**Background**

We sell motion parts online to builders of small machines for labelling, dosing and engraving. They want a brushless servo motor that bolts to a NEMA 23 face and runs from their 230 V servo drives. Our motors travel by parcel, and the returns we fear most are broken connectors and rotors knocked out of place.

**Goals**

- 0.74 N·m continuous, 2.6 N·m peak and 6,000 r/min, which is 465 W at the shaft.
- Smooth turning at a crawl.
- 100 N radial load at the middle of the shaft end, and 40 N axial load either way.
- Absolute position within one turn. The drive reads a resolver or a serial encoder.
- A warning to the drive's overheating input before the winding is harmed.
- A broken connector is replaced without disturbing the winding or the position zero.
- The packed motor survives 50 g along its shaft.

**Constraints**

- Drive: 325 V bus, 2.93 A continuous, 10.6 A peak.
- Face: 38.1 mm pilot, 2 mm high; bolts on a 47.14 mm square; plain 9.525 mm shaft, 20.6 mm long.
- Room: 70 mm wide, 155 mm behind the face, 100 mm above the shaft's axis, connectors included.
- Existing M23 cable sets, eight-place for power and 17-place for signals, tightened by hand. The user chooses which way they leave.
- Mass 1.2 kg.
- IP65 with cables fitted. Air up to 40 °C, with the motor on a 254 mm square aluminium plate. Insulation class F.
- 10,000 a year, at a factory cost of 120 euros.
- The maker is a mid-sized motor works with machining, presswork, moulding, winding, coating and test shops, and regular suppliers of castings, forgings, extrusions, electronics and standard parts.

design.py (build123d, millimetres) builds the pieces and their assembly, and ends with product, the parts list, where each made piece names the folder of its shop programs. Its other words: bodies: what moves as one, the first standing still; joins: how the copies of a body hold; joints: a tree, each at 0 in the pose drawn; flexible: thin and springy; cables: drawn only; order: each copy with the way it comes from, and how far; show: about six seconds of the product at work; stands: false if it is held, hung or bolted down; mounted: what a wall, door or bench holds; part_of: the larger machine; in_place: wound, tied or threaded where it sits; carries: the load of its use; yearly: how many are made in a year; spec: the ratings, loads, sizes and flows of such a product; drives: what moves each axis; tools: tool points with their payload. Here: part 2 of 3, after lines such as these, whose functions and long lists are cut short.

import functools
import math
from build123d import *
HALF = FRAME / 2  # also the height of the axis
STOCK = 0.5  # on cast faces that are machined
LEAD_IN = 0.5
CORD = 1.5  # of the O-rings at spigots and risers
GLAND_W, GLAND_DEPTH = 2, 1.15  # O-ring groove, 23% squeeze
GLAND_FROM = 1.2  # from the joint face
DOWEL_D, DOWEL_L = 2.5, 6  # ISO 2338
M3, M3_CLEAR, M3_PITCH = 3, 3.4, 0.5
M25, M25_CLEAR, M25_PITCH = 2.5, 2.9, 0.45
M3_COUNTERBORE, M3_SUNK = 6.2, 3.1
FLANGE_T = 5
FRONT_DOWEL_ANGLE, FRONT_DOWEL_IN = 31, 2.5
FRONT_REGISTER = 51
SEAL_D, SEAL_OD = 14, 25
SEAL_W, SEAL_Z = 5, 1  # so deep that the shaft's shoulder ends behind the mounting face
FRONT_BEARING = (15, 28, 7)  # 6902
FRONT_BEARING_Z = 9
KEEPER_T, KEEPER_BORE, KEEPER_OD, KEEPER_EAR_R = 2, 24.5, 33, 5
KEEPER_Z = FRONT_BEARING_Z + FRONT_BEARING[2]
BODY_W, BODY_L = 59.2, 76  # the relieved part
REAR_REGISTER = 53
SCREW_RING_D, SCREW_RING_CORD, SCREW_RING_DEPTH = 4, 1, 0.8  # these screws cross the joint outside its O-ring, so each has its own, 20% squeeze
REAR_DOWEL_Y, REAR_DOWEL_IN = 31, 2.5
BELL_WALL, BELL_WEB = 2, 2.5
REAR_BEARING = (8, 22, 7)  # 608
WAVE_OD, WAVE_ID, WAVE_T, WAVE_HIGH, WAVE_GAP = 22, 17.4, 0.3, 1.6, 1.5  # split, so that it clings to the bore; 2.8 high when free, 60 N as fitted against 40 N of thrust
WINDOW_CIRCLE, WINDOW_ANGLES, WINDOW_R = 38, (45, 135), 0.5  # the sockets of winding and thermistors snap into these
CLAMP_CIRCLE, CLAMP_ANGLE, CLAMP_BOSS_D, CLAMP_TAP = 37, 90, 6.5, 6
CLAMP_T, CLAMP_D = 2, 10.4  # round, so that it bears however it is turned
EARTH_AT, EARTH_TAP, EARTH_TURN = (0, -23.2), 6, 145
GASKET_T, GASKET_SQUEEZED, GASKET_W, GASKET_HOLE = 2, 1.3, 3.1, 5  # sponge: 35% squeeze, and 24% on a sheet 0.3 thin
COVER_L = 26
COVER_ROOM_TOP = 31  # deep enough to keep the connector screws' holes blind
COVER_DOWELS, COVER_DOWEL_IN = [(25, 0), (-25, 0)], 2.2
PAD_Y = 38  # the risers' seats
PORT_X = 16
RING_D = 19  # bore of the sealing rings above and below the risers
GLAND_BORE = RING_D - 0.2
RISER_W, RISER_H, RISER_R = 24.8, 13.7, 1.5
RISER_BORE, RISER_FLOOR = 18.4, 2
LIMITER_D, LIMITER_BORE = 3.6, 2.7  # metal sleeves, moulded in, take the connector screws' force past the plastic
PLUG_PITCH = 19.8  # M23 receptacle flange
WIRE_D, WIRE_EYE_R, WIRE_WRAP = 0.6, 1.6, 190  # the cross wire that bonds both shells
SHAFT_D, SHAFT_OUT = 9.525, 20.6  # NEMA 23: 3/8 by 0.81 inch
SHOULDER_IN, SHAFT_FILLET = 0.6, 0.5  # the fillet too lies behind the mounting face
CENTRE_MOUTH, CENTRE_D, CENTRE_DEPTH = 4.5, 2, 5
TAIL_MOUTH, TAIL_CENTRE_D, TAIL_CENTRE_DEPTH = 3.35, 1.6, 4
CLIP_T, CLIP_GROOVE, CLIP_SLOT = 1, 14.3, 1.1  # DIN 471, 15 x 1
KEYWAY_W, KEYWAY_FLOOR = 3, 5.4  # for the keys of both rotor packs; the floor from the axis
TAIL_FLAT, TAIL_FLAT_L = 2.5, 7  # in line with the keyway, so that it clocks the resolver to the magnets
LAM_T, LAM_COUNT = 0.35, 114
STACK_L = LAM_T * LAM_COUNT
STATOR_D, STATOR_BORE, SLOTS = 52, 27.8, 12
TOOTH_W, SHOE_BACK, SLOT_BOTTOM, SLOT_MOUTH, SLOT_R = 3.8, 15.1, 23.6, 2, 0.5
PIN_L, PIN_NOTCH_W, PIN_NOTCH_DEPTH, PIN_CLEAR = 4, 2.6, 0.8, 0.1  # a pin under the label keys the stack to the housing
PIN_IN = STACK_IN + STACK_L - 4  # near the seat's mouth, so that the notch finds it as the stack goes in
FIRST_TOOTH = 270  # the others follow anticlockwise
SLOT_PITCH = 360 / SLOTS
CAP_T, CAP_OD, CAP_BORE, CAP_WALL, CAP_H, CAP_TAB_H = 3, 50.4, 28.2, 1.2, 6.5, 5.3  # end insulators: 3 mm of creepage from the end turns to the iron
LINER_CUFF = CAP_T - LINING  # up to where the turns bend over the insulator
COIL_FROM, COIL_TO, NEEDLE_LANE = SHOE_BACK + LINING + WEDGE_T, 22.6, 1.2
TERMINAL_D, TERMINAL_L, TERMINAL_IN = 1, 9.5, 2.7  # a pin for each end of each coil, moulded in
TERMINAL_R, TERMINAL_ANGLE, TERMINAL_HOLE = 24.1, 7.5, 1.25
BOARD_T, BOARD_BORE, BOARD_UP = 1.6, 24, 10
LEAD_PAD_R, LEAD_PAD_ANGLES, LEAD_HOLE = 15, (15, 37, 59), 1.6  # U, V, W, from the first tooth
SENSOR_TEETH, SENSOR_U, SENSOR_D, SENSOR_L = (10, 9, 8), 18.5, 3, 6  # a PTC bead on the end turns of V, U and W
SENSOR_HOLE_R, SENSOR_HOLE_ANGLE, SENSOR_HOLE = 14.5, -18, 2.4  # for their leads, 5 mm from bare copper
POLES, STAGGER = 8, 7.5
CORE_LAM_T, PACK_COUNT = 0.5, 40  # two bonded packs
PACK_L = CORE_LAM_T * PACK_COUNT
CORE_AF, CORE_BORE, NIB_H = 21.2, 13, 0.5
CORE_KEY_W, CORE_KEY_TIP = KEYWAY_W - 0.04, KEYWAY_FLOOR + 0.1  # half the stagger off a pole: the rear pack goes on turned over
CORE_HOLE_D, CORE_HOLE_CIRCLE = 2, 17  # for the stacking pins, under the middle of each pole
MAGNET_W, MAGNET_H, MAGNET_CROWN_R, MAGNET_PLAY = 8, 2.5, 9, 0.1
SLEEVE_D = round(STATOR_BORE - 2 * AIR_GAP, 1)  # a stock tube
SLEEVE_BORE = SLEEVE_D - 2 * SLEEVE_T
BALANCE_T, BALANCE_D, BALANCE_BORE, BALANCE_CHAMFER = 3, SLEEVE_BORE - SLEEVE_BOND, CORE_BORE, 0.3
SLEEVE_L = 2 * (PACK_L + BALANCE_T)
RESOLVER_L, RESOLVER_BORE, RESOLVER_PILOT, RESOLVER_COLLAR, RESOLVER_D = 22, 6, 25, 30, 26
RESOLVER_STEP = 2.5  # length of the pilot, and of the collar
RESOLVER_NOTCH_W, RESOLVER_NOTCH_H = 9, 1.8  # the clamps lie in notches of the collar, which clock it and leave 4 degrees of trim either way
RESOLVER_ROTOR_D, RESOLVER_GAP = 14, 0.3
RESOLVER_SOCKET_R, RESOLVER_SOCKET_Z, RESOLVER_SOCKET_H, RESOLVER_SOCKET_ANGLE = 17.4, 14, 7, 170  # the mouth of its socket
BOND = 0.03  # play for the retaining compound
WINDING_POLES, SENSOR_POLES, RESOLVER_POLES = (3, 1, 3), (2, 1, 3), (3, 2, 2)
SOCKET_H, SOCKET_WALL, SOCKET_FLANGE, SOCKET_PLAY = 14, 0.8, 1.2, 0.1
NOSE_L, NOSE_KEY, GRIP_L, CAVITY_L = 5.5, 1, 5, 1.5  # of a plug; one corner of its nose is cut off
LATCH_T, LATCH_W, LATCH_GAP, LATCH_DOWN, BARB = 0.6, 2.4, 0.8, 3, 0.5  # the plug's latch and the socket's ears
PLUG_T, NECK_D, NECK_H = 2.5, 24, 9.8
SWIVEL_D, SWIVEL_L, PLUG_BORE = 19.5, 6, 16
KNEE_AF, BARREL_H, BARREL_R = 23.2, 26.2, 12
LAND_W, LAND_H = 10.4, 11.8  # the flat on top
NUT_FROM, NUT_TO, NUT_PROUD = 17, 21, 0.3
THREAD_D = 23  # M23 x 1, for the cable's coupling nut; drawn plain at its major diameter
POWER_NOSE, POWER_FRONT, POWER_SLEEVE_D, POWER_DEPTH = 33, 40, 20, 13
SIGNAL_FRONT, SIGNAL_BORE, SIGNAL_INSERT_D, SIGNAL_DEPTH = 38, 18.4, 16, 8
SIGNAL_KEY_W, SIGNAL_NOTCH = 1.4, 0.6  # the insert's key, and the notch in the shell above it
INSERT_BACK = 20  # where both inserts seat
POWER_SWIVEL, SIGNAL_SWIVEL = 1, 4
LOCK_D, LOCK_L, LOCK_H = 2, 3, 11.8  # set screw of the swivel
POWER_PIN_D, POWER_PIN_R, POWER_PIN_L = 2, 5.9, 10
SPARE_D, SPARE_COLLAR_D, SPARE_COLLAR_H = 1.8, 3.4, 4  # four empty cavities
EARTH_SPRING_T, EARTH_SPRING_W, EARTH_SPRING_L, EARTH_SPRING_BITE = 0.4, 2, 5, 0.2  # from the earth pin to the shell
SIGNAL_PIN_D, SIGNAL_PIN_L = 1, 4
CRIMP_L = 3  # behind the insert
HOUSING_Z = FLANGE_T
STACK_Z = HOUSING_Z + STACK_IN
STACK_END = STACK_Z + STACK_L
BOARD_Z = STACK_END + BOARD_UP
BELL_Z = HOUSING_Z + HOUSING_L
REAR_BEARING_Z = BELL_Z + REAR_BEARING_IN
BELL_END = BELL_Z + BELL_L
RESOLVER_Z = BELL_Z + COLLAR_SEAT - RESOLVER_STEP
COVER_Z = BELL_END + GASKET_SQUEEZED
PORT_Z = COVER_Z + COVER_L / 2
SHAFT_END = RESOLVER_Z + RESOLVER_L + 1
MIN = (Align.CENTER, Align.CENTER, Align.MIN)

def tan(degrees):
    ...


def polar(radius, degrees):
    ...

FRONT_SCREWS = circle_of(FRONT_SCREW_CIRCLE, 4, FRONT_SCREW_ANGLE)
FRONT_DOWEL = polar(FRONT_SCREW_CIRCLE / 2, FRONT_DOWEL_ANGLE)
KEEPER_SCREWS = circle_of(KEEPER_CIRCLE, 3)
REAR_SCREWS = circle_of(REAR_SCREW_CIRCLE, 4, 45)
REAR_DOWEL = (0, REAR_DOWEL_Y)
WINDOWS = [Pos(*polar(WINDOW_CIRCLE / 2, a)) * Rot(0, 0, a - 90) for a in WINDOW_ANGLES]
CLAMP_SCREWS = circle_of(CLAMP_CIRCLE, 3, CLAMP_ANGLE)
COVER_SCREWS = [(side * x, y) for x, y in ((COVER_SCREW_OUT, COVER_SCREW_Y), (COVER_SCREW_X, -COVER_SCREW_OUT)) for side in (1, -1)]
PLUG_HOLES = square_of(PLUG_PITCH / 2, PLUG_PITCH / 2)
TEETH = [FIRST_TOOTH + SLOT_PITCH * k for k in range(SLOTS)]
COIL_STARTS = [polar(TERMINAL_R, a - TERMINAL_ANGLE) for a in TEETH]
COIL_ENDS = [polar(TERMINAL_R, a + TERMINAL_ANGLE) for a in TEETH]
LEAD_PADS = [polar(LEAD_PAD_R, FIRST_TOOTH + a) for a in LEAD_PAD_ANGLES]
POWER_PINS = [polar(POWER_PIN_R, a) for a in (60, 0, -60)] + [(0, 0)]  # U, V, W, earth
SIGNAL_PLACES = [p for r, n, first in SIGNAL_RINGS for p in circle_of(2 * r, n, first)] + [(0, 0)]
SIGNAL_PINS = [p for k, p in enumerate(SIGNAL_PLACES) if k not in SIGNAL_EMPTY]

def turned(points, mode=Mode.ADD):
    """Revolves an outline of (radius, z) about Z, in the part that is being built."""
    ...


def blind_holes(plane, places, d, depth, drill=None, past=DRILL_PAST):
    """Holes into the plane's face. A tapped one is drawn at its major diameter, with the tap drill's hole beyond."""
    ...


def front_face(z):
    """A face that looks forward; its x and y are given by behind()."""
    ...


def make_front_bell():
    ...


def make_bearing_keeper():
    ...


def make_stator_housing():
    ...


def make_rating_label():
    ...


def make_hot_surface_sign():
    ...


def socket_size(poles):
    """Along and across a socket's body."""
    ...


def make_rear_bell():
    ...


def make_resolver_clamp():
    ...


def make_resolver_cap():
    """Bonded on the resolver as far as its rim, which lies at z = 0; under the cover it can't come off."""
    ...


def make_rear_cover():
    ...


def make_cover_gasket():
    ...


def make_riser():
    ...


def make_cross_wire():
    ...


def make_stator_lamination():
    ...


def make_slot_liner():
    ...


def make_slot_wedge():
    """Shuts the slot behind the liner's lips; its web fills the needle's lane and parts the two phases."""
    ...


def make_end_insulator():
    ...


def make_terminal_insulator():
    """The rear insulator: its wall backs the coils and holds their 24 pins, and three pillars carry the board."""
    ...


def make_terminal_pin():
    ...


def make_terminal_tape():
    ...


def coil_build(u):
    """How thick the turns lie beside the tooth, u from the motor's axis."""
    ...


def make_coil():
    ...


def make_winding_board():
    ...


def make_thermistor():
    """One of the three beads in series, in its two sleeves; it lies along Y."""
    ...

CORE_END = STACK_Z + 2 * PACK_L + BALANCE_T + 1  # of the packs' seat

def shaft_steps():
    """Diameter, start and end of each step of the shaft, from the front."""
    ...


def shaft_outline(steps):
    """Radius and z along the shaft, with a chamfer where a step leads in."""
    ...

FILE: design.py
def centre_hole(mouth, d, depth, face, way):
    cone = (mouth - d) / 2 / tan(30)
    return [(r, face + way * z) for r, z in ((0, 0), (mouth / 2, 0), (d / 2, cone), (d / 2, depth), (0, depth + d / 2 / tan(59)))]


def make_shaft():
    with BuildPart() as shaft:
        with BuildSketch(Plane.XZ) as outline:
            Polygon((0, -SHAFT_OUT), *shaft_outline(shaft_steps()), (0, SHAFT_END), align=None)
            fillet(outline.vertices().sort_by_distance((SHAFT_D / 2, SHOULDER_IN))[0], SHAFT_FILLET)
            with Locations((CLIP_GROOVE / 2, FRONT_BEARING_Z)):
                Rectangle(CLIP_T, CLIP_SLOT, align=(Align.MIN, Align.MAX), mode=Mode.SUBTRACT)
        revolve(axis=Axis.Z)
        turned(centre_hole(CENTRE_MOUTH, CENTRE_D, CENTRE_DEPTH, -SHAFT_OUT, 1), Mode.SUBTRACT)
        turned(centre_hole(TAIL_MOUTH, TAIL_CENTRE_D, TAIL_CENTRE_DEPTH, SHAFT_END, -1), Mode.SUBTRACT)
        with BuildSketch(Plane.YZ.offset(KEYWAY_FLOOR)):  # open to the rear
            with Locations((0, (STACK_Z + CORE_END) / 2)):
                SlotCenterToCenter(CORE_END - STACK_Z, KEYWAY_W, rotation=90)
        extrude(amount=KEYWAY_W, mode=Mode.SUBTRACT)
        with Locations((TAIL_FLAT, 0, SHAFT_END)):
            Box(RESOLVER_BORE, RESOLVER_BORE, 2 * TAIL_FLAT_L, align=(Align.MIN, Align.CENTER, Align.CENTER), mode=Mode.SUBTRACT)
    return shaft.part


def make_rotor_lamination():
    seat, nib = CORE_AF / 2, MAGNET_W / 2 + MAGNET_PLAY
    pole = [Vector(seat + NIB_H, -nib), Vector(seat, -nib), Vector(seat, nib), Vector(seat + NIB_H, nib)]
    with BuildPart() as lamination:
        with BuildSketch():  # a seat for each magnet, between nibs that space them
            Polygon(*[p.rotate(Axis.Z, STAGGER / 2 + 360 * k / POLES) for k in range(POLES) for p in pole], align=None)
            with BuildSketch(mode=Mode.SUBTRACT):  # the bore, less its key
                Circle(CORE_BORE / 2)
                with Locations((CORE_KEY_TIP, 0)):
                    RectangleRounded(CORE_BORE, CORE_KEY_W, 0.2, align=(Align.MIN, Align.CENTER), mode=Mode.SUBTRACT)
            with PolarLocations(CORE_HOLE_CIRCLE / 2, POLES, STAGGER / 2):
                Circle(CORE_HOLE_D / 2, mode=Mode.SUBTRACT)
        extrude(amount=CORE_LAM_T)
    return lamination.part


def make_magnet():
    with BuildPart() as magnet:
        with BuildSketch():
            Rectangle(MAGNET_H, MAGNET_W, align=(Align.MIN, Align.CENTER))
            with Locations((MAGNET_H - MAGNET_CROWN_R, 0)):
                Circle(MAGNET_CROWN_R, mode=Mode.INTERSECT)
        extrude(amount=PACK_L)
    return magnet.part


def make_balance_ring():
    with BuildPart() as ring:
        Cylinder(BALANCE_D / 2, BALANCE_T, align=MIN)
        Hole(BALANCE_BORE / 2)
        chamfer(ring.edges().filter_by(GeomType.CIRCLE), BALANCE_CHAMFER)
    return ring.part


def make_rotor_sleeve():
    with BuildPart() as sleeve:
        with BuildSketch():
            Circle(SLEEVE_D / 2)
            Circle(SLEEVE_BORE / 2, mode=Mode.SUBTRACT)
        extrude(amount=SLEEVE_L)
    return sleeve.part


# ==== Bought: bearings, seals, springs, fasteners
def ring_split(size):
    return size[0] + 0.32 * (size[1] - size[0])


def ball_track(size, play, mode):
    bore, outside, wide = size
    with Locations((0, 0, wide / 2)):
        Torus((bore + outside) / 4, 0.135 * (outside - bore) + play, mode=mode)


def make_inner_ring(size):
    bore, _, wide = size
    with BuildPart() as ring:
        Cylinder(ring_split(size) / 2, wide, align=MIN)
        Hole(bore / 2)
        chamfer(ring.edges().filter_by(GeomType.CIRCLE).group_by(SortBy.RADIUS)[0], 0.3)
        ball_track(size, 0.03, Mode.SUBTRACT)
    return ring.part


def make_outer_ring(size):
    """With its balls and seals, which stand back from the faces."""
    bore, outside, wide = size
    inner, race, r, c = ring_split(size) / 2 + 0.05, (outside - 0.3 * (outside - bore)) / 2, outside / 2, 0.3
    with BuildPart() as ring:
        turned([(inner, c), (race, c), (race, 0), (r - c, 0), (r, c), (r, wide - c), (r - c, wide), (race, wide), (race, wide - c), (inner, wide - c)])
        ball_track(size, 0, Mode.ADD)
    return ring.part


def make_shaft_seal():
    r, out, w = SEAL_D / 2, SEAL_OD / 2, SEAL_W
    with BuildPart() as seal:
        turned([(out - 0.2, 0), (out, 0.5), (out, w - 0.4), (out - 0.3, w), (out - 1.2, w), (out - 1.2, 1.8), (r + 1.9, 1.8), (r + 1.6, 2.4), (r + 1.9, 4.4), (r + 1, 4.6), (r, 3.6),
                (r + 0.9, 1.4), (r, 0.7), (r, 0.3), (r + 1.2, 0.4), (r + 1.5, 0), (r + 2.3, 0), (r + 2.6, 0.6), (out - 1.5, 0.6), (out - 1.2, 0)])
        with Locations((0, 0, 3.4)):
            Torus(r + 2, 0.45)  # garter spring
    return seal.part


def make_o_ring(bore, cord=CORD):
    with BuildPart() as ring:
        Torus((bore + cord) / 2, cord / 2)
    return ring.part


def make_wave_washer():
    wave = (WAVE_HIGH - WAVE_T) / 2
    rims = [Edge.make_spline([(*polar(d / 2, a), wave + wave * math.cos(math.radians(3 * a))) for a in range(0, 360, 10)], periodic=True) for d in (WAVE_ID, WAVE_OD)]
    with BuildPart() as washer:
        extrude(Face.make_surface_from_curves(*rims), amount=WAVE_T, dir=(0, 0, 1))
        with Locations(Rot(0, 0, 30)):  # split between a crest and a trough
            Box(WAVE_OD, WAVE_GAP, 4 * WAVE_HIGH, align=(Align.MIN, Align.CENTER, Align.CENTER), mode=Mode.SUBTRACT)
    return washer.part


def make_circlip():
    inner, back, lug, gap, lug_w, eye = CLIP_GROOVE / 2, 2.2, 3.6, 3.3, 3.4, 1.7
    across = (gap + lug_w) / 2
    with BuildPart() as clip:
        with BuildSketch():
            with Locations((0, 0.2 * back)):
                Circle(inner + 0.8 * back)
            with Locations((-across, -0.6 * inner), (across, -0.6 * inner)):
                Rectangle(lug_w, inner + lug, align=(Align.CENTER, Align.MAX))
            Circle(inner + lug, mode=Mode.INTERSECT)
            Circle(inner, mode=Mode.SUBTRACT)
            Rectangle(gap, inner + 2 * lug, align=(Align.CENTER, Align.MAX), mode=Mode.SUBTRACT)
            down = math.sqrt((inner + lug - eye) ** 2 - across**2)
            with Locations((-across, -down), (across, -down)):
                Circle(eye / 2, mode=Mode.SUBTRACT)
        extrude(amount=CLIP_T)
    return clip.part


def shank(d, length):
    return [(0, -length), (0.38 * d, -length), (d / 2, 0.12 * d - length), (d / 2, 0)]


def make_cap_screw(d, length):
    head, key = {M25: (4.5, 2), M3: (5.5, 2.5)}[d]
    with BuildPart() as screw:
        turned([*shank(d, length), (head / 2, 0), (head / 2, 0.9 * d), (head / 2 - 0.08 * d, d), (0, d)])
        with BuildSketch(Plane.XY.offset(d)):
            RegularPolygon(key / 2, 6, major_radius=False)
        extrude(amount=-0.55 * d, mode=Mode.SUBTRACT)
    return screw.part


def make_pan_screw(d, length):
    """ISO 7045, with a cross recess."""
    rim, high = 0.36 * d, 0.84 * d
    with BuildPart() as screw:
        with BuildSketch(Plane.XZ):
            with BuildLine():
                Polyline((0, high), *shank(d, length), (d, 0), (d, rim))
                TangentArc((0, high), (d, rim), tangent=(1, 0))
            make_face()
        revolve(axis=Axis.Z)
        with BuildSketch(Plane.XZ, Plane.YZ):
            Polygon((-0.6 * d, high), (-0.15 * d, 0.2 * d), (0.15 * d, 0.2 * d), (0.6 * d, high), align=None)
        extrude(amount=0.12 * d, both=True, mode=Mode.SUBTRACT)
    return screw.part


def make_set_screw():
    with BuildPart() as screw:
        turned([*shank(LOCK_D, LOCK_L), (0, 0)])
        with BuildSketch():
            RegularPolygon(0.45, 6, major_radius=False)
        extrude(amount=-1.2, mode=Mode.SUBTRACT)
    return screw.part


def make_dowel(length):
    with BuildPart() as dowel:
        Cylinder(DOWEL_D / 2, length, align=MIN)
        chamfer(dowel.edges().filter_by(GeomType.CIRCLE), 0.25)
    return dowel.part


LOCK_WASHER_BORE, LOCK_WASHER_D, LOCK_WASHER_T = 3.1, 6.2, 0.8  # DIN 127 B, pressed flat


def make_lock_washer():
    with BuildPart() as washer:
        with BuildSketch():
            Circle(LOCK_WASHER_D / 2)
            Circle(LOCK_WASHER_BORE / 2, mode=Mode.SUBTRACT)
            Rectangle(LOCK_WASHER_D, 0.3, align=(Align.MIN, Align.CENTER), mode=Mode.SUBTRACT)
        extrude(amount=LOCK_WASHER_T)
    return washer.part


def make_limiter():
    with BuildPart() as sleeve:
        Cylinder(LIMITER_D / 2, RISER_H, align=MIN)
        Hole(LIMITER_BORE / 2)
    return sleeve.part


LUG_T, LUG_RING, LUG_NECK, LUG_BARREL_D, LUG_BARREL_L = 0.75, 5.7, 4.2, 3.3, 4.8


def make_earth_lug():
    with BuildPart() as lug:
        with BuildSketch():
            Circle(LUG_RING / 2)
            Rectangle(LUG_NECK + 0.6, 0.85 * LUG_BARREL_D, align=(Align.MIN, Align.CENTER))
            Circle(M3 / 2 + 0.1, mode=Mode.SUBTRACT)
        extrude(amount=LUG_T)
        with BuildSketch(Plane.YZ.offset(LUG_NECK)):
            with Locations((0, LUG_BARREL_D / 2)):
                Circle(LUG_BARREL_D / 2)
                Circle(LUG_BARREL_D / 2 - LUG_T, mode=Mode.SUBTRACT)
        extrude(amount=LUG_BARREL_L)
    return lug.part


# ==== Bought: plugs and sockets
def pole_places(poles):
    along, across, pitch = poles
    return [(pitch * (i - (along - 1) / 2), pitch * (j - (across - 1) / 2)) for j in range(across) for i in range(along)]


def nose_section(poles, play=0.0):
    long, wide = (size - 2 * (SOCKET_WALL - play) for size in socket_size(poles))
    with BuildSketch(mode=Mode.PRIVATE) as nose:
        Rectangle(long, wide)
        chamfer(nose.vertices().sort_by_distance((long, -wide))[0], NOSE_KEY)
    return nose.sketch


def socket_body(poles, high):
    """Its mouth lies at z = 0, with a hole in the +Y wall for the plug's barb."""
    long, wide = socket_size(poles)
    with BuildPart(mode=Mode.PRIVATE) as body:
        with BuildSketch():
            RectangleRounded(long, wide, WINDOW_R)
        extrude(amount=-high)
        extrude(nose_section(poles, SOCKET_PLAY / 2), amount=NOSE_L + SOCKET_PLAY, dir=(0, 0, -1), mode=Mode.SUBTRACT)
        chamfer(body.faces().sort_by(Axis.Z)[-1].inner_wires()[0].edges(), 0.3)
        with Locations((0, wide / 2, SOCKET_PLAY / 2 - LATCH_DOWN)):
            Box(LATCH_W + 2 * SOCKET_PLAY, 3 * SOCKET_WALL, NOSE_L - LATCH_DOWN - 0.5, align=(Align.CENTER, Align.CENTER, Align.MAX), mode=Mode.SUBTRACT)
    return body.part


def make_panel_socket(poles):
    """Goes through the bell's web from the front, where z = 0: its flange stays there, and two ears spring out behind."""
    (long, wide), web = socket_size(poles), STOCK + BELL_WEB
    side, neck, root = long / 2, long / 2 + LATCH_T + SOCKET_PLAY, SOCKET_H - 2
    tip = neck + 2 * SOCKET_PLAY + BARB
    with BuildPart() as socket:
        add(socket_body(poles, SOCKET_H).moved(Pos(0, 0, SOCKET_H)))
        with BuildSketch():
            RectangleRounded(2 * neck, wide, WINDOW_R)
        extrude(amount=web - 0.4)
        with BuildSketch():
            RectangleRounded(2 * neck + 2, wide, WINDOW_R)
        extrude(amount=-SOCKET_FLANGE)
        with BuildSketch(Plane.XZ):
            Polygon((tip - LATCH_T, web), (tip, web), (side + LATCH_T, root - 1), (side, root), (side, root - 1.5), align=None)
            mirror(about=Plane.YZ)
        extrude(amount=LATCH_W / 2, both=True)
        blind_holes(front_face(-SOCKET_FLANGE), pole_places(poles), 0.6 * poles[2], CAVITY_L)
    return socket.part


def make_plug(poles):
    """Its grip stands on the socket's mouth, at z = 0. Pressing the top of the latch lifts the barb."""
    long, wide = socket_size(poles)
    inner, outer, root = wide / 2 + LATCH_GAP, wide / 2 + LATCH_GAP + LATCH_T, GRIP_L - 2
    with BuildPart() as plug:
        with BuildSketch():
            RectangleRounded(long, wide, WINDOW_R)
        extrude(amount=GRIP_L)
        extrude(nose_section(poles), amount=NOSE_L, dir=(0, 0, -1))
        with BuildSketch(Plane.YZ):
            Polygon((wide / 2, root), (inner, root), (inner, -LATCH_DOWN), (wide / 2 - BARB, -LATCH_DOWN), (wide / 2 - BARB, -LATCH_DOWN - 0.3), (outer, -NOSE_L), (outer, GRIP_L + 2),
                    (inner, GRIP_L + 2), (inner, root + LATCH_T), (wide / 2, root + LATCH_T), align=None)
        extrude(amount=LATCH_W / 2, both=True)
        blind_holes(Plane.XY.offset(GRIP_L), pole_places(poles), 0.6 * poles[2], CAVITY_L)
    return plug.part


# ==== Bought: resolver
RESOLVER_MOUTH = Pos(0, RESOLVER_SOCKET_R, RESOLVER_SOCKET_Z)
RESOLVER_TURN = RESOLVER_SOCKET_ANGLE - 90


def make_resolver_stator():
    bore, step = RESOLVER_ROTOR_D / 2 + RESOLVER_GAP, RESOLVER_STEP
    pilot, collar, body, hollow = RESOLVER_PILOT / 2, RESOLVER_COLLAR / 2, RESOLVER_D / 2, RESOLVER_PILOT / 2 - 1.5
    with BuildPart() as stator:
        turned([(hollow, 0), (pilot - 0.3, 0), (pilot, 0.3), (pilot, step), (collar, step), (collar, 2 * step), (body, 2 * step), (body, RESOLVER_L), (hollow, RESOLVER_L), (hollow, RESOLVER_L - 1),
                (bore, RESOLVER_L - 1), (bore, 15), (bore + 1, 15), (bore + 1, 9.5), (bore, 9.5), (bore, 5.5), (bore + 1, 5.5), (bore + 1, 1.5), (hollow, 1.5)])
        with BuildSketch(Plane.XY.offset(2 * step)):
            Circle(collar)
            with PolarLocations(collar, 3, CLAMP_ANGLE - RESOLVER_TURN):
                Rectangle(collar, RESOLVER_NOTCH_W, mode=Mode.SUBTRACT)
            Circle(body, mode=Mode.SUBTRACT)
        extrude(amount=RESOLVER_NOTCH_H)
        with Locations((0, body - 1, 2 * step)):  # the socket of its six leads, on a foot
            Box(2 * LATCH_W, RESOLVER_SOCKET_R - body - 1.5, RESOLVER_SOCKET_Z - 2 * step, align=(Align.CENTER, Align.MIN, Align.MIN))
        add(socket_body(RESOLVER_POLES, RESOLVER_SOCKET_H).moved(RESOLVER_MOUTH))
    return stator.part


def make_resolver_rotor():
    bore, hub, r = RESOLVER_BORE / 2, RESOLVER_BORE / 2 + 1.2, RESOLVER_ROTOR_D / 2
    with BuildPart() as rotor:
        turned([(bore + 0.3, 0), (hub, 0), (hub, 2), (r - 1, 2), (r - 1, 5.5), (r, 5.5), (r, 9.5), (r - 1, 9.5), (r - 1, 13), (hub, 13), (hub, 15), (r, 15), (r, RESOLVER_L - 1), (hub, RESOLVER_L - 1),
                (hub, RESOLVER_L), (bore, RESOLVER_L), (bore, 0.3)])
        with BuildSketch(Plane.XY.offset(RESOLVER_L)):  # a flat in the rear of its bore, at its electrical zero
            Circle(hub)
            with Locations((TAIL_FLAT + BOND / 2, 0)):
                Rectangle(2 * hub, 2 * hub, align=(Align.MIN, Align.CENTER), mode=Mode.INTERSECT)
        extrude(amount=2 - TAIL_FLAT_L)
    return rotor.part


# ==== Bought: M23 receptacles
def make_receptacle_flange():
    bore, gland = PLUG_BORE / 2, GLAND_BORE / 2
    with BuildPart() as flange:
        Cylinder(NECK_D / 2, NECK_H, align=MIN)
        with Locations(*PLUG_HOLES):
            Hole(2.6)  # room for the screw heads
        with BuildSketch():
            RectangleRounded(RISER_W - 0.2, RISER_W - 0.2, RISER_R)
            with Locations(*PLUG_HOLES):
                Circle(2.7 / 2, mode=Mode.SUBTRACT)
        extrude(amount=PLUG_T)
        turned([(0, -1.5), (RISER_BORE / 2 - 0.45, -1.5), (RISER_BORE / 2 - 0.15, -1.2), (RISER_BORE / 2 - 0.15, 0), (SWIVEL_D / 2, 0), (SWIVEL_D / 2, NECK_H + SWIVEL_L - LEAD_IN),
                (SWIVEL_D / 2 - LEAD_IN, NECK_H + SWIVEL_L), (0, NECK_H + SWIVEL_L)])
        turned([(gland, 0), (gland + GLAND_W, 0), (gland + GLAND_W, GLAND_DEPTH), (gland, GLAND_DEPTH)], Mode.SUBTRACT)
        Hole(bore)
    return flange.part


def barrel_plane(out):
    """Square to the elbow's barrel, so far in front of the swivel's axis."""
    return Plane((0, -out, BARREL_H), x_dir=(1, 0, 0), z_dir=(0, -1, 0))


def barrel_section(grow):
    """Round, drawn up to a flat on top."""
    r, x, y = BARREL_R + grow, LAND_W / 2, LAND_H + grow
    touch = polar(r, math.degrees(math.atan2(y, x) - math.acos(r / math.hypot(x, y))))
    with BuildSketch() as section:
        with BuildLine():
            Polyline(touch, (x, y), (-x, y), (-touch[0], touch[1]))
            ThreePointArc((-touch[0], touch[1]), (0, -r), touch)
        make_face()
    return section.sketch


def make_elbow(nose, bore, notch=0.0):
    body, nut = barrel_section(0), barrel_section(NUT_PROUD)
    with BuildPart() as elbow:
        with BuildSketch(Plane.XY.offset(NECK_H)):
            RegularPolygon(KNEE_AF / 2, 8, major_radius=False, rotation=22.5)
            Circle(NECK_D / 2 + 0.2, mode=Mode.INTERSECT)
        extrude(amount=BARREL_H - NECK_H)
        with BuildPart() as head:
            extrude(barrel_plane(NUT_FROM) * body, amount=-NUT_FROM - NECK_D / 2 - 0.5)
            chamfer(head.edges().group_by(Axis.Y)[-1], 1)
        with BuildPart() as collar:
            extrude(barrel_plane(NUT_FROM) * nut, amount=NUT_TO - NUT_FROM)
            chamfer(collar.edges().group_by(Axis.Y)[0], 0.4)
        with BuildPart() as thread:
            with Locations(barrel_plane(NUT_TO)):
                Cylinder(THREAD_D / 2, nose - NUT_TO, align=MIN)
            chamfer(thread.edges().group_by(Axis.Y)[0], 0.9)
        with Locations((0, -KNEE_AF / 2, LOCK_H)):
            Box(LOCK_D + 1.6, 2.3, 2 * (LOCK_H - NECK_H))  # boss of the set screw
        turned([(0, NECK_H), (SWIVEL_D / 2 + 0.33, NECK_H), (SWIVEL_D / 2 + 0.03, NECK_H + 0.3), (SWIVEL_D / 2 + 0.03, NECK_H + SWIVEL_L + 0.2), (PLUG_BORE / 2, NECK_H + SWIVEL_L + 0.2),
                (PLUG_BORE / 2, BARREL_H), (0, BARREL_H)], Mode.SUBTRACT)
        with Locations(barrel_plane(nose)):
            CounterBoreHole(PLUG_BORE / 2 + 0.5, bore / 2, nose - INSERT_BACK, nose + PLUG_BORE / 2 + 1)
        if notch:
            with Locations(barrel_plane(nose)):
                Box(SIGNAL_KEY_W, bore / 2 + notch, SIGNAL_DEPTH, align=(Align.CENTER, Align.MIN, Align.MAX), mode=Mode.SUBTRACT)
        with Locations(Plane((0, -NECK_D, LOCK_H), z_dir=(0, -1, 0))):
            Hole(LOCK_D / 2, NECK_D - SWIVEL_D / 2 + 1)
    return elbow.part


def make_power_insert():
    """From its seat forward: a floor for the pins, then a keyed sleeve with thin walls between them."""
    long, r = POWER_FRONT - INSERT_BACK, POWER_SLEEVE_D / 2
    floor, wall = long - POWER_DEPTH, 1.1
    spare = [polar(POWER_PIN_R + 0.3, a) for a in (115, 158, 202, 245)]
    with BuildPart() as insert:
        Cylinder(r, long, align=MIN)
        with BuildSketch(Plane.XY.offset(long)):
            Circle(r - wall)
            with BuildSketch(mode=Mode.SUBTRACT):  # keys
                with Locations(*[Rot(0, 0, a) * Pos(r - wall, 0) for a in (180, 28, -32)]):
                    Rectangle(2, 4.6)
                Circle(r - wall - 0.8, mode=Mode.SUBTRACT)
        extrude(amount=-POWER_DEPTH, mode=Mode.SUBTRACT)
        with BuildSketch(Plane.XY.offset(floor)):
            RegularPolygon(POWER_PIN_R / 2 + 0.25, 6, major_radius=False, rotation=30)
            with Locations(*[Rot(0, 0, a) for a in (90, 30, -30, -90)]):
                Rectangle(r - 0.5, 0.5, align=(Align.MIN, Align.CENTER))
            RegularPolygon(POWER_PIN_R / 2 - 0.25, 6, major_radius=False, rotation=30, mode=Mode.SUBTRACT)
        extrude(amount=POWER_DEPTH / 2)
        with Locations(*[(x, y, floor) for x, y in spare]):
            Cylinder(SPARE_COLLAR_D / 2, SPARE_COLLAR_H, align=MIN)
        with Locations(*POWER_PINS):
            Hole(POWER_PIN_D / 2 + 0.3)
        with Locations(*spare):
            Hole(SPARE_D / 2)
    return insert.part


def make_earth_spring():
    """Behind the power insert: an eye on the earth pin's barrel, and a leaf that presses on the shell, away from the phases."""
    t, wall, eye = EARTH_SPRING_T, PLUG_BORE / 2 + 0.5 + EARTH_SPRING_BITE, POWER_PIN_D / 2 + 0.3
    back = [(1 - wall, 0), (-wall, 1 - EARTH_SPRING_L), (0.7 - wall, -EARTH_SPRING_L)]
    with BuildPart() as spring:
        with BuildSketch(Plane.XZ):
            Polygon((0, 0), *back, *[(x + t, min(z, -t)) for x, z in reversed(back)], (0, -t), align=None)
        extrude(amount=EARTH_SPRING_W / 2, both=True)
        Cylinder(eye + 0.5, t, align=(Align.CENTER, Align.CENTER, Align.MAX))
        Hole(eye)
    return spring.part


def make_signal_insert():
    long = SIGNAL_FRONT - SIGNAL_DEPTH - INSERT_BACK
    with BuildPart() as insert:
        Cylinder(SIGNAL_BORE / 2, long / 2, align=MIN)
        Cylinder(SIGNAL_INSERT_D / 2, long, align=MIN)
        with Locations((0, SIGNAL_INSERT_D / 2, 0)):
            Box(SIGNAL_KEY_W, 1.6, long, align=MIN)  # key
        with Locations(*SIGNAL_PLACES):
            Hole(SIGNAL_PIN_D / 2 + 0.15)
    return insert.part


def make_pin(d, step, held, free):
    """A crimp contact: a barrel that fills its cavity, and a pin with a round tip."""
    with BuildPart() as pin:
        turned([(0, -CRIMP_L), (d / 2 + step, -CRIMP_L), (d / 2 + step, held), (d / 2, held), (d / 2, held + free), (0, held + free)])
        fillet(pin.edges().group_by(Axis.Z)[-1], 0.4 * d)
    return pin.part


# ==== Places
MOTOR = Location(Plane((0, 0, HALF), x_dir=(-1, 0, 0), z_dir=(0, 1, 0)))
FLIP = Rot(180, 0, 0)


def at(z, place=(0, 0), turn=0):
    return MOTOR * Pos(*place, z) * Rot(0, 0, turn)


PADS = [Pos(side * PORT_X, PORT_Z, HALF + PAD_Y) for side in (-1, 1)]  # power, signal
PLUGS = [pad * Pos(0, 0, RISER_H) for pad in PADS]
ELBOWS = [plug * Rot(0, 0, turn) for plug, turn in zip(PLUGS, (POWER_SWIVEL, SIGNAL_SWIVEL))]
INSERTS = [elbow * Location(barrel_plane(INSERT_BACK)) for elbow in ELBOWS]
ON_WIRE = [PLUG_HOLES[3], PLUG_HOLES[2]]  # the inner front screw of each flange
PLUG_SCREWS = [plug * Pos(*hole, PLUG_T + WIRE_D * (hole == inner)) for plug, inner in zip(PLUGS, ON_WIRE) for hole in PLUG_HOLES]
PACKS = [at(STACK_Z), at(STACK_Z + 2 * PACK_L) * FLIP]
MAGNET_SEATS = [Rot(0, 0, STAGGER / 2 + 360 * k / POLES) * Pos(CORE_AF / 2, 0) for k in range(POLES)]
SENSORS = [at(STACK_END + CAP_T, turn=TEETH[k]) * Pos(SENSOR_U, 0, coil_build(SENSOR_U)) * Rot(0, -SLOT_PITCH / 2, 0) * Pos(0, 0, SENSOR_D / 2) for k in SENSOR_TEETH]
SOCKETS = [at(BELL_Z - STOCK) * window for window in WINDOWS]  # winding, thermistors
RESOLVER_PLACE = at(RESOLVER_Z, turn=RESOLVER_TURN)
MOUTHS = [socket * Pos(0, 0, SOCKET_H) for socket in SOCKETS] + [RESOLVER_PLACE * RESOLVER_MOUTH]

if __name__ == "__main__":
    stator_lamination, rotor_lamination, magnet = make_stator_lamination(), make_rotor_lamination(), make_magnet()
    liner, wedge, coil, terminal_pin, thermistor, balance_ring = make_slot_liner(), make_slot_wedge(), make_coil(), make_terminal_pin(), make_thermistor(), make_balance_ring()
    clamp, riser, flange, dowel, sealing_ring = make_resolver_clamp(), make_riser(), make_receptacle_flange(), make_dowel(DOWEL_L), make_o_ring(RING_D)
    screw_ring, limiter = make_o_ring(SCREW_RING_D, SCREW_RING_CORD), make_limiter()
    body_screw, keeper_screw, cover_screw = make_cap_screw(M3, 10), make_cap_screw(M3, 8), make_cap_screw(M3, 30)
    clamp_screw, plug_screw, set_screw = make_cap_screw(M25, 6), make_pan_screw(M25, 20), make_set_screw()
    power_pin = make_pin(POWER_PIN_D, 0.3, POWER_FRONT - POWER_DEPTH - INSERT_BACK, POWER_PIN_L)
    signal_pin = make_pin(SIGNAL_PIN_D, 0.15, SIGNAL_FRONT - SIGNAL_DEPTH - INSERT_BACK, SIGNAL_PIN_L)
    assembly = Compound(children=[
        at(HOUSING_Z) * make_stator_housing(),  # Stator housing-1
        at(0) * make_front_bell(),  # Front bell-1
        at(BELL_Z) * make_rear_bell(),  # Rear bell-1
        at(COVER_Z) * make_rear_cover(),  # Rear cover-1
        at(BELL_END - (GASKET_T - GASKET_SQUEEZED) / 2) * make_cover_gasket(),  # Cover gasket-1
        at(HOUSING_Z + BODY_L / 2, (-BODY_W / 2, 0)) * Rot(0, -90, 0) * make_rating_label(),  # Rating label-1
        at(HOUSING_Z + BODY_L / 2, (0, BODY_W / 2)) * Rot(-90, 0, 0) * make_hot_surface_sign(),  # Hot-surface sign-1
        *[at(STACK_Z + LAM_T * k, turn=FIRST_TOOTH) * stator_lamination for k in range(LAM_COUNT)],  # Stator lamination
        *[at(STACK_Z - LINER_CUFF, turn=a + SLOT_PITCH / 2) * liner for a in TEETH],  # Slot liner
        at(STACK_Z) * FLIP * make_end_insulator(),  # End insulator-1
        at(STACK_END) * make_terminal_insulator(),  # Terminal insulator-1
        *[at(STACK_END + CAP_H - TERMINAL_IN, p) * terminal_pin for p in COIL_STARTS + COIL_ENDS],  # Terminal pin
        *[at(STACK_Z + STACK_L / 2, turn=a) * coil for a in TEETH],  # Coil
        *[at(STACK_Z + STACK_L / 2, turn=a + SLOT_PITCH / 2) * wedge for a in TEETH],  # Slot wedge
        *[place * thermistor for place in SENSORS],  # Thermistor
        at(BOARD_Z) * make_winding_board(),  # Winding board-1
        at(STACK_END + CAP_T) * make_terminal_tape(),  # Terminal tape-1
        at(HOUSING_Z + PIN_IN, (PIN_NOTCH_DEPTH - PIN_CLEAR - STATOR_D / 2, 0)) * Rot(0, -90, 0) * make_dowel(PIN_L),  # Stator pin-1
        at(0) * make_shaft(),  # Shaft-1
        *[pack * Pos(0, 0, CORE_LAM_T * k) * rotor_lamination for pack in PACKS for k in range(PACK_COUNT)],  # Rotor lamination
        *[pack * seat * magnet for pack in PACKS for seat in MAGNET_SEATS],  # Magnet
        *[at(z) * balance_ring for z in (STACK_Z - BALANCE_T, STACK_Z + 2 * PACK_L)],  # Balance ring
        at(STACK_Z - BALANCE_T) * make_rotor_sleeve(),  # Rotor sleeve-1
        at(FRONT_BEARING_Z) * make_inner_ring(FRONT_BEARING),  # Front bearing inner ring-1
        at(FRONT_BEARING_Z) * make_outer_ring(FRONT_BEARING),  # Front bearing outer ring-1
        at(REAR_BEARING_Z) * make_inner_ring(REAR_BEARING),  # Rear bearing inner ring-1
        at(REAR_BEARING_Z) * make_outer_ring(REAR_BEARING),  # Rear bearing outer ring-1
        at(FRONT_BEARING_Z - CLIP_T) * make_circlip(),  # Circlip-1
        at(REAR_BEARING_Z + REAR_BEARING[2]) * make_wave_washer(),  # Wave washer-1
        at(KEEPER_Z) * make_bearing_keeper(),  # Bearing keeper-1
        *[at(KEEPER_Z + KEEPER_T, p) * keeper_screw for p in KEEPER_SCREWS],  # Keeper screw
        at(SEAL_Z) * make_shaft_seal(),  # Shaft seal-1
        at(FLANGE_T + GLAND_FROM + GLAND_W / 2) * make_o_ring(FRONT_REGISTER - 2 * CORD),  # Front O-ring-1
        at(BELL_Z - GLAND_FROM - GLAND_W / 2) * make_o_ring(REAR_REGISTER - 2 * CORD),  # Rear O-ring-1
        *[at(BELL_Z - SCREW_RING_DEPTH / 2, p) * screw_ring for p in REAR_SCREWS],  # Screw O-ring

        *[at(M3_SUNK, p) * FLIP * body_screw for p in FRONT_SCREWS],  # Bell screw
        *[at(BELL_Z + BELL_WEB, p) * body_screw for p in REAR_SCREWS],  # Bell screw
        at(HOUSING_Z - FRONT_DOWEL_IN, FRONT_DOWEL) * dowel,  # Dowel-1
        at(BELL_Z + REAR_DOWEL_IN - DOWEL_L, REAR_DOWEL) * dowel,  # Dowel-2
        *[at(COVER_Z + COVER_DOWEL_IN - DOWEL_L, p) * dowel for p in COVER_DOWELS],  # Dowel
        RESOLVER_PLACE * make_resolver_stator(),  # Resolver stator-1
        at(RESOLVER_Z) * make_resolver_rotor(),  # Resolver rotor-1
        at(RESOLVER_Z + RESOLVER_L) * make_resolver_cap(),  # Resolver cap-1
        *[at(BELL_END, p) * clamp for p in CLAMP_SCREWS],  # Resolver clamp
        *[at(BELL_END + CLAMP_T, p) * clamp_screw for p in CLAMP_SCREWS],  # Clamp screw
        SOCKETS[0] * make_panel_socket(WINDING_POLES),  # Winding socket-1
        SOCKETS[1] * make_panel_socket(SENSOR_POLES),  # Sensor socket-1
        MOUTHS[0] * make_plug(WINDING_POLES),  # Winding plug-1
        MOUTHS[1] * make_plug(SENSOR_POLES),  # Sensor plug-1
        MOUTHS[2] * make_plug(RESOLVER_POLES),  # Resolver plug-1
        at(BELL_END, EARTH_AT, EARTH_TURN) * make_earth_lug(),  # Earth lug-1
        at(BELL_END + LUG_T, EARTH_AT) * make_lock_washer(),  # Earth lock washer-1
        at(BELL_END + LUG_T + LOCK_WASHER_T, EARTH_AT) * make_cap_screw(M3, 6),  # Earth screw-1
        *[at(COVER_Z + COVER_L - M3_SUNK, p) * cover_screw for p in COVER_SCREWS],  # Cover screw
        *[pad * riser for pad in PADS],  # Riser
        *[pad * Pos(*hole) * limiter for pad in PADS for hole in PLUG_HOLES],  # Riser sleeve
        *[pad * Pos(0, 0, z) * sealing_ring for z in (CORD / 2 - GLAND_DEPTH, RISER_H + GLAND_DEPTH - CORD / 2) for pad in PADS],  # Connector gasket
        *[plug * flange for plug in PLUGS],  # Receptacle flange
        Pos(0, PORT_Z - PLUG_PITCH / 2, HALF + PAD_Y + RISER_H + PLUG_T + WIRE_D / 2) * make_cross_wire(),  # Cross wire-1
        *[place * plug_screw for place in PLUG_SCREWS],  # Connector screw
        ELBOWS[0] * make_elbow(POWER_NOSE, POWER_SLEEVE_D),  # Power elbow-1
        ELBOWS[1] * make_elbow(SIGNAL_FRONT, SIGNAL_BORE, SIGNAL_NOTCH),  # Signal elbow-1
        *[elbow * Pos(0, -SWIVEL_D / 2 - LOCK_L, LOCK_H) * Rot(90, 0, 0) * set_screw for elbow in ELBOWS],  # Swivel screw
        INSERTS[0] * make_power_insert(),  # Power insert-1
        INSERTS[0] * make_earth_spring(),  # Earth spring-1
        INSERTS[1] * make_signal_insert(),  # Signal insert-1
        *[INSERTS[0] * Pos(*p) * power_pin for p in POWER_PINS],  # Power pin
        *[INSERTS[1] * Pos(*p) * signal_pin for p in SIGNAL_PINS],  # Signal pin
    ])


# ==== Wiring
PHASE_D, SENSOR_LEAD_D, SIGNAL_D, MAGNET_WIRE_D = 1.5, 1, 0.7, 0.55  # over the insulation
PHASE_COLOURS = ("blue plastic", "brown plastic", "violet plastic")  # U, V, W
BEND = 3.1  # of a lead, in diameters
ARC_Z = BOARD_Z + BOARD_T + 5  # the stator's leads run round here, so that their sockets reach the bell while it is still 25 mm off
LOOP_FRONT, LOOP_REAR, LOOP_LOW, LOOP_HIGH = BELL_END + 7.5, BELL_END + 20, -9, 10  # the pigtails' slack, so that they plug in with the cover 30 mm off


def spot(x, y, z):
    return at(z, (x, y)).position


def lead(d, finish, corners):
    """A lead along straights between corners, bent at each."""
    radius, ways = BEND * d, [(b - a).normalized() for a, b in zip(corners, corners[1:])]
    through = [(corners[0], ways[0])]
    for corner, a, b in zip(corners[1:], ways, ways[1:]):
        back = radius * tan(a.get_angle(b) / 2)
        through += [(corner - a * back, a), (corner + b * back, b)] if back > 0.2 else [(corner, (a + b).normalized())]
    through.append((corners[-1], ways[-1]))
    return {"d": d, "finish": finish, "through": [["frame", [round(v, 2) for v in p], [round(v, 3) for v in way]] for p, way in through]}


def to_pin(side, pin, lane):
    """Corners of a lead that rises through a riser in its lane (across, rearward) and ends in a pin's crimp barrel."""
    neck = (PLUGS[side] * Pos(*lane, 0)).position
    turn = (ELBOWS[side] * Pos(pin[0], lane[1], BARREL_H + pin[1])).position
    return [neck, turn, (INSERTS[side] * Pos(*pin, -CRIMP_L)).position]


def under(side, lane, y):
    """Where a lane passes the height y inside the cover."""
    return (PADS[side] * Pos(*lane, y - PAD_Y)).position


def arc(radius, first, last, z):
    """Corners round the motor's axis, about 30 degrees apart."""
    steps = max(round(abs(last - first) / 30), 1)
    return [spot(*polar(radius, first + (last - first) * k / steps), z) for k in range(steps + 1)]


def into_socket(side, pole):
    """Corners of a lead that turns out of its arc into the back of a socket."""
    return [(SOCKETS[side] * Pos(*pole, z)).position for z in (ARC_Z - BELL_Z + STOCK, CAVITY_L - SOCKET_FLANGE)]


def from_plug(side, pole, z):
    """Corners of a lead that leaves a plug rearward, as far as z."""
    start = (MOUTHS[side] * Pos(*pole, GRIP_L - CAVITY_L)).position
    return [start, Vector(start.X, z, start.Z)]


def stator_leads():
    cables, top = [], BOARD_Z + BOARD_T
    for a in TEETH:  # each end of a coil is wrapped round its pin and soldered; the wraps aren't drawn
        for side in (-1, 1):
            u, pin = COIL_TO - 1.3, polar(TERMINAL_R - TERMINAL_D / 2, a + side * TERMINAL_ANGLE)
            cables.append(lead(MAGNET_WIRE_D, "copper", [(at(STACK_END + CAP_T, turn=a) * Pos(u, side * TOOTH_W / 2, coil_build(u))).position, spot(*pin, BOARD_Z - 1.5)]))
    for k, (colour, radius) in enumerate(zip(PHASE_COLOURS, (22.8, 20.9, 17.7))):
        first = FIRST_TOOTH + LEAD_PAD_ANGLES[k]
        cables.append(lead(PHASE_D, colour, [spot(*LEAD_PADS[k], top), spot(*LEAD_PADS[k], ARC_Z), *arc(radius, first + 26, 360 + WINDOW_ANGLES[0] - 18 - 5 * k, ARC_Z),
                                             *into_socket(0, pole_places(WINDING_POLES)[k])]))
    # The three beads lie in series; the last one's lead comes back inside them.
    bead = lambda k, x, y: (SENSORS[k] * Pos(x, y)).position
    level, hole, end = (MOTOR.inverse() * SENSORS[0]).position.Z, FIRST_TOOTH + SENSOR_HOLE_ANGLE, SENSOR_L / 2
    turn = TEETH[SENSOR_TEETH[-1]] % 360 - 28
    ways = [[bead(0, 0, end), bead(0, 0, end + 3)], [bead(2, 0, -end), spot(*polar(COIL_TO - 0.8, turn), level), *arc(CAP_BORE / 2 - 0.4, turn - 6, hole - 22, level)]]
    for k, way in enumerate(ways):
        place = polar(SENSOR_HOLE_R + (0.5 - k) * 1.1, hole)
        cables.append(lead(SENSOR_LEAD_D, "orange plastic", [*way, spot(*place, level), spot(*place, ARC_Z), *arc(21.5 - 3.8 * k, hole - 30, WINDOW_ANGLES[1] + 25, ARC_Z),
                                                             *into_socket(1, pole_places(SENSOR_POLES)[1 - k])]))
        cables.append(lead(SENSOR_LEAD_D, "orange plastic", [bead(k, 0, -end), bead(k, 0, -SENSOR_U * tan(15)), bead(k + 1, 0, end)]))
    return cables


def pigtails():
    """From each plug, and from the earth lug, through a loop beside the resolver to the receptacles' pins."""
    cables, port = [], COVER_ROOM_TOP - 4
    lanes = [(2, 3.5), (3.5, 0.5), (0.5, -1.5), (-2.5, 1)]
    for k, (colour, x) in enumerate(zip(PHASE_COLOURS, (15.6, 17.9, 19.6))):
        loop = [spot(x, LOOP_LOW, LOOP_FRONT), spot(x, LOOP_LOW, LOOP_REAR), spot(x - 0.6, LOOP_HIGH, LOOP_REAR)]
        cables.append(lead(PHASE_D, colour, [*from_plug(0, pole_places(WINDING_POLES)[k], LOOP_FRONT), *loop, under(0, lanes[k], port), *to_pin(0, POWER_PINS[k], lanes[k])]))
    # The earth lead takes its slack round under the resolver.
    barrel = at(BELL_END + LUG_BARREL_D / 2, EARTH_AT, EARTH_TURN) * Pos(LUG_NECK + LUG_BARREL_L, 0)
    rise = barrel * Pos(BEND * PHASE_D + 0.5, 0)
    cables.append(lead(PHASE_D, "green plastic", [barrel.position, rise.position, (rise * Pos(0, 0, PORT_Z - BELL_END - 2)).position, spot(0, -18, PORT_Z), spot(21.5, -16, PORT_Z), spot(21.3, -7, PORT_Z),
                                                  under(0, lanes[3], LOOP_HIGH - 5), *to_pin(0, POWER_PINS[3], lanes[3])]))
    pins = [SIGNAL_PLACES[k] for k in (0, 10, 9, 8, 7, 6, 4, 3)]
    lanes = [(0.5 * x, 0.5 * y + 1) for x, y in pins]
    for k, (colour, pole) in enumerate(zip(("white", "grey", "red", "black", "yellow", "blue"), pole_places(RESOLVER_POLES))):  # R1, R2, S1, S3, S2, S4
        nest, x = 0.8 * (k % 3), -16.2 - 2 * (k // 3)
        front, rear, low = BELL_END + 16.3 + nest, LOOP_REAR + 4.5 - nest, LOOP_LOW - 5 + nest
        loop = [spot(x, low, front), spot(x, low, rear), spot(x, LOOP_HIGH, rear)]
        cables.append(lead(SIGNAL_D, f"{colour} plastic", [*from_plug(2, pole, front), *loop, under(1, lanes[k], port), *to_pin(1, pins[k], lanes[k])]))
    for k, pole in enumerate(pole_places(SENSOR_POLES)):  # their loop lies above the resolver
        lane, x, y = lanes[6 + k], 3 + 1.5 * k, 19 + 3 * k
        turn = under(1, lane, y)
        cables.append(lead(SENSOR_LEAD_D, "orange plastic", [*from_plug(1, pole, LOOP_FRONT - 1), spot(x, y, LOOP_FRONT - 1), spot(x, y, turn.Y), turn, *to_pin(1, pins[6 + k], lane)]))
    return cables


# ==== Product
def copies(name, first, last=None):
    """Name-1 to Name-first, or Name-first to Name-last."""
    return [f"{name}-{k}" for k in (range(first, last + 1) if last else range(1, first + 1))]


def put(names, way, travel):
    return {"put": [names] if isinstance(names, str) else names, "from": list(way), "travel": travel}


LOCK_THREAD = [{"male": False, "d": LOCK_D, "pitch": 0.4, "from": [0, -SWIVEL_D / 2 - LOCK_L, LOCK_H], "to": [0, -SWIVEL_D / 2, LOCK_H]}]
FRONT, REAR, ABOVE, SIDE = (0, -1, 0), (0, 1, 0), (0, 0, 1), (1, 0, 0)
STATOR_STACK, ROTOR_STACK, MAGNETS = copies("Stator lamination", LAM_COUNT), copies("Rotor lamination", 2 * PACK_COUNT), copies("Magnet", 2 * POLES)
PACK_SHEETS = [ROTOR_STACK[:PACK_COUNT], ROTOR_STACK[PACK_COUNT:]]
COILS, LINERS, WEDGES, TERMINALS = copies("Coil", SLOTS), copies("Slot liner", SLOTS), copies("Slot wedge", SLOTS), copies("Terminal pin", 2 * SLOTS)
INSULATORS, SLEEVES = ["End insulator-1", "Terminal insulator-1"], copies("Riser sleeve", 8)
BARRELS = [tuple(round(v, 4) for v in polar(1, turn - 90)) + (0,) for turn in (POWER_SWIVEL, SIGNAL_SWIVEL)]
PAINT = "black paint"
POWER_PLUG = "M23 angled power receptacle, swivelling, 8 places, 630 V 25 A, IP67"
SIGNAL_PLUG = "M23 angled signal receptacle, swivelling, 17 places, 125 V 7 A, IP67"
RESOLVER = "frameless brushless resolver, 2 poles, bore 6, pilot 25, 7 V 10 kHz, ratio 0.5, with a keyed 6-pole socket"


def moulded(name, piece, inserts, way, travel):
    """Inserts that stand in the mould, and the piece that is shot round them."""
    return {"group": name, "steps": [{"put": inserts}, put(piece, way, travel)]}


def pack(name, row):
    """Half of the rotor's laminations, stacked on pins and bonded, with their row of magnets."""
    first, *others = PACK_SHEETS[row]
    outward = [[round(v, 4) for v in (PACKS[row] * seat).x_axis.direction] for seat in MAGNET_SEATS]
    magnets = [put(magnet, way, 3) for magnet, way in zip(MAGNETS[row * POLES:], outward)]
    return {"group": name, "steps": [{"put": [first]}, *[put(a, (REAR, FRONT)[row], 2) for a in others], *magnets]}


product = {
    "name": "Brushless servo motor, NEMA 23, 230 V, 0.74 N m, with resolver",
    "yearly": 10000,
    "pieces": {
        "Stator housing": {"folder": "stator_housing", "material": "aluminium A380", "finish": PAINT},
        "Front bell": {"folder": "front_bell", "material": "aluminium A380", "finish": "aluminium"},
        "Rear bell": {"folder": "rear_bell", "material": "aluminium A380", "finish": PAINT},
        "Rear cover": {"folder": "rear_cover", "material": "aluminium A380", "finish": PAINT},
        "Cover gasket": {"folder": "cover_gasket", "material": "foam", "finish": "black rubber"},
        "Rating label": {"folder": "rating_label", "material": "PET", "finish": "light grey plastic"},
        "Hot-surface sign": {"folder": "hot_surface_sign", "material": "PET", "finish": "yellow plastic"},
        "Stator lamination": {"folder": "stator_lamination", "material": "electrical steel M270-35A", "finish": "steel"},
        "Slot liner": {"folder": "slot_liner", "material": "PET film between aramid papers, class F", "finish": "white plastic", "flexible": True},
        "Slot wedge": {"folder": "slot_wedge", "material": "PPS-GF40", "finish": "#b89a62 plastic"},
        "End insulator": {"folder": "end_insulator", "material": "PPS-GF40", "finish": "#b89a62 plastic"},
        "Terminal insulator": {"folder": "terminal_insulator", "material": "PPS-GF40", "finish": "#b89a62 plastic"},
        "Winding board": {"folder": "winding_board", "material": "polyimide-glass rated 155 C, not FR4", "finish": "green"},
        "Shaft": {"folder": "shaft", "material": "steel C45", "finish": "bright steel"},
        "Rotor lamination": {"folder": "rotor_lamination", "material": "electrical steel M400-50A", "finish": "steel"},
        "Balance ring": {"folder": "balance_ring", "material": "aluminium 6061-T6", "finish": "aluminium"},
        "Rotor sleeve": {"folder": "rotor_sleeve", "material": "stainless steel 304", "finish": "stainless steel"},
        "Bearing keeper": {"folder": "bearing_keeper", "material": "steel DC01", "finish": "zinc steel"},
        "Resolver clamp": {"folder": "resolver_clamp", "material": "steel DC01", "finish": "zinc steel"},
        "Resolver cap": {"folder": "resolver_cap", "material": "PA6-GF30", "finish": "black plastic"},
        "Riser": {"folder": "riser", "material": "PA6-GF30", "finish": "#0c2ca0 plastic"},
        "Cross wire": {"folder": "cross_wire", "material": "stainless steel 304", "finish": "stainless steel"},
        # The wire is bought, and wound on the tooth here; its turns are drawn as one solid
        "Coil": {"bought": "enamelled copper winding wire 0.5 mm, grade 2, 200 C: 42 turns, 4.5 m, 0.40 ohm cold, 2.93 A, 5 W hot", "material": "copper", "finish": "copper", "grams": 8.1},
        "Terminal pin": {"bought": "bobbin terminal pin 1 x 9.5, tinned", "material": "phosphor bronze", "finish": "tin", "grams": 0.06},
        "Terminal tape": {"bought": "adhesive glass-cloth insulating tape, 12 x 0.18, 180 C, two turns", "material": "glass cloth", "finish": "white plastic", "grams": 0.9},
        "Thermistor": {"bought": "triple PTC thermistor 155 C, DIN 44082, beads and leads with reinforced insulation, tested at 4 kV", "material": "ceramic in PTFE", "finish": "orange plastic", "grams": 0.3},
        "Magnet": {"bought": "neodymium magnet N45SH, crowned, 20 x 8 x 2.5, 150 C, oriented through its height, unmagnetised", "material": "neodymium", "finish": "nickel", "grams": 2.6},
        "Front bearing inner ring": {"bought": "BEARING 6902"},
        "Front bearing outer ring": {"bought": "BEARING 6902"},
        "Rear bearing inner ring": {"bought": "BEARING 608"},
        "Rear bearing outer ring": {"bought": "BEARING 608"},
        "Circlip": {"bought": "shaft circlip DIN 471 15 x 1, groove 14.3 x 1.1", "material": "spring steel", "finish": "blackened spring steel", "grams": 0.72},
        "Wave washer": {"bought": "split wave spring for a 22 mm bearing bore, 22 x 17.4 x 0.3, 60 N at 1.6", "material": "spring steel", "finish": "bright steel", "grams": 0.33, "flexible": True},
        "Shaft seal": {"bought": "rotary shaft seal 14 x 25 x 5, type AS, fkm", "material": "rubber FKM", "finish": "black rubber", "grams": 3},
        "Front O-ring": {"bought": "ORING 48x1.5", "material": "rubber FKM"},
        "Rear O-ring": {"bought": "ORING 50x1.5", "material": "rubber FKM"},
        "Screw O-ring": {"bought": "ORING 4x1", "material": "rubber FKM"},
        "Connector gasket": {"bought": "ORING 19x1.5", "material": "rubber FKM"},
        "Bell screw": {"bought": "ISO4762 M3x10", "finish": "blackened steel"},
        "Keeper screw": {"bought": "ISO4762 M3x8", "finish": "blackened steel"},
        "Cover screw": {"bought": "ISO4762 M3x30", "finish": "blackened steel"},
        "Clamp screw": {"bought": "ISO4762 M2.5x6", "finish": "blackened steel"},
        "Earth screw": {"bought": "ISO4762 M3x6", "finish": "zinc steel"},
        "Connector screw": {"bought": "ISO7045 M2.5x20", "finish": "zinc steel"},
        "Riser sleeve": {"bought": "mould-in compression limiter for M2.5, 3.6 x 2.7 x 13.7", "material": "aluminium", "finish": "aluminium", "grams": 0.16},
        "Swivel screw": {"bought": "ISO4026 M2x3", "finish": "zinc steel"},
        "Dowel": {"bought": "ISO2338 2.5x6"},
        "Stator pin": {"bought": "ISO2338 2.5x4"},
        "Earth lock washer": {"bought": "spring lock washer M3, DIN 127 B, 3.1 x 6.2 x 0.8", "material": "spring steel", "finish": "zinc steel", "grams": 0.114},
        # Plugs and sockets are drawn without their crimp contacts
        "Winding socket": {"bought": "keyed panel socket, 3 poles, 3 mm pitch, 600 V 8.5 A, 125 C", "material": "PA6-GF30 V0", "finish": "black plastic", "grams": 1.3},
        "Winding plug": {"bought": "keyed latching plug, 3 poles, 3 mm pitch, 600 V 8.5 A, 125 C", "material": "PA6-GF30 V0", "finish": "black plastic", "grams": 0.8},
        "Sensor socket": {"bought": "keyed panel socket, 2 poles, 3 mm pitch, 600 V, 125 C", "material": "PA6-GF30 V0", "finish": "white plastic", "grams": 0.9},
        "Sensor plug": {"bought": "keyed latching plug, 2 poles, 3 mm pitch, 600 V, 125 C", "material": "PA6-GF30 V0", "finish": "white plastic", "grams": 0.6},
        "Resolver plug": {"bought": "keyed latching plug, 6 poles, 2 mm pitch, 125 V 2 A, 125 C", "material": "PA6-GF30 V0", "finish": "white plastic", "grams": 0.7},
        "Earth lug": {"bought": "bare crimp ring terminal M3, 0.5-1.5 mm2", "material": "copper, tinned", "finish": "tin", "grams": 0.42},
        "Resolver stator": {"bought": RESOLVER, "material": "steel and copper", "finish": "steel", "grams": 29},
        "Resolver rotor": {"bought": RESOLVER, "material": "steel and copper", "finish": "copper", "grams": 11},
        "Receptacle flange": {"bought": "M23 receptacle flange 25 x 25, holes 19.8", "material": "zinc", "finish": "nickel", "grams": 18},
        "Power elbow": {"bought": POWER_PLUG, "material": "zinc", "finish": "nickel", "grams": 38, "threads": LOCK_THREAD},
        "Power insert": {"bought": POWER_PLUG, "material": "PA6-GF30 V0", "finish": "#a3161c plastic", "grams": 4},
        "Power pin": {"bought": POWER_PLUG, "material": "brass", "finish": "gold", "grams": 0.6},
        "Earth spring": {"bought": POWER_PLUG, "material": "phosphor bronze", "finish": "nickel", "grams": 0.1, "flexible": True},
        "Signal elbow": {"bought": SIGNAL_PLUG, "material": "zinc", "finish": "nickel", "grams": 42, "threads": LOCK_THREAD},
        "Signal insert": {"bought": SIGNAL_PLUG, "material": "PBT-GF30 V0", "finish": "#eed8b4 plastic", "grams": 3},
        "Signal pin": {"bought": SIGNAL_PLUG, "material": "brass", "finish": "gold", "grams": 0.15},
    },
    "bodies": {
        "frame": ["Stator housing-1"],
        "rotor": ["Shaft-1", *ROTOR_STACK, *MAGNETS, *copies("Balance ring", 2), "Rotor sleeve-1", "Front bearing inner ring-1", "Rear bearing inner ring-1", "Circlip-1", "Resolver rotor-1"],
    },
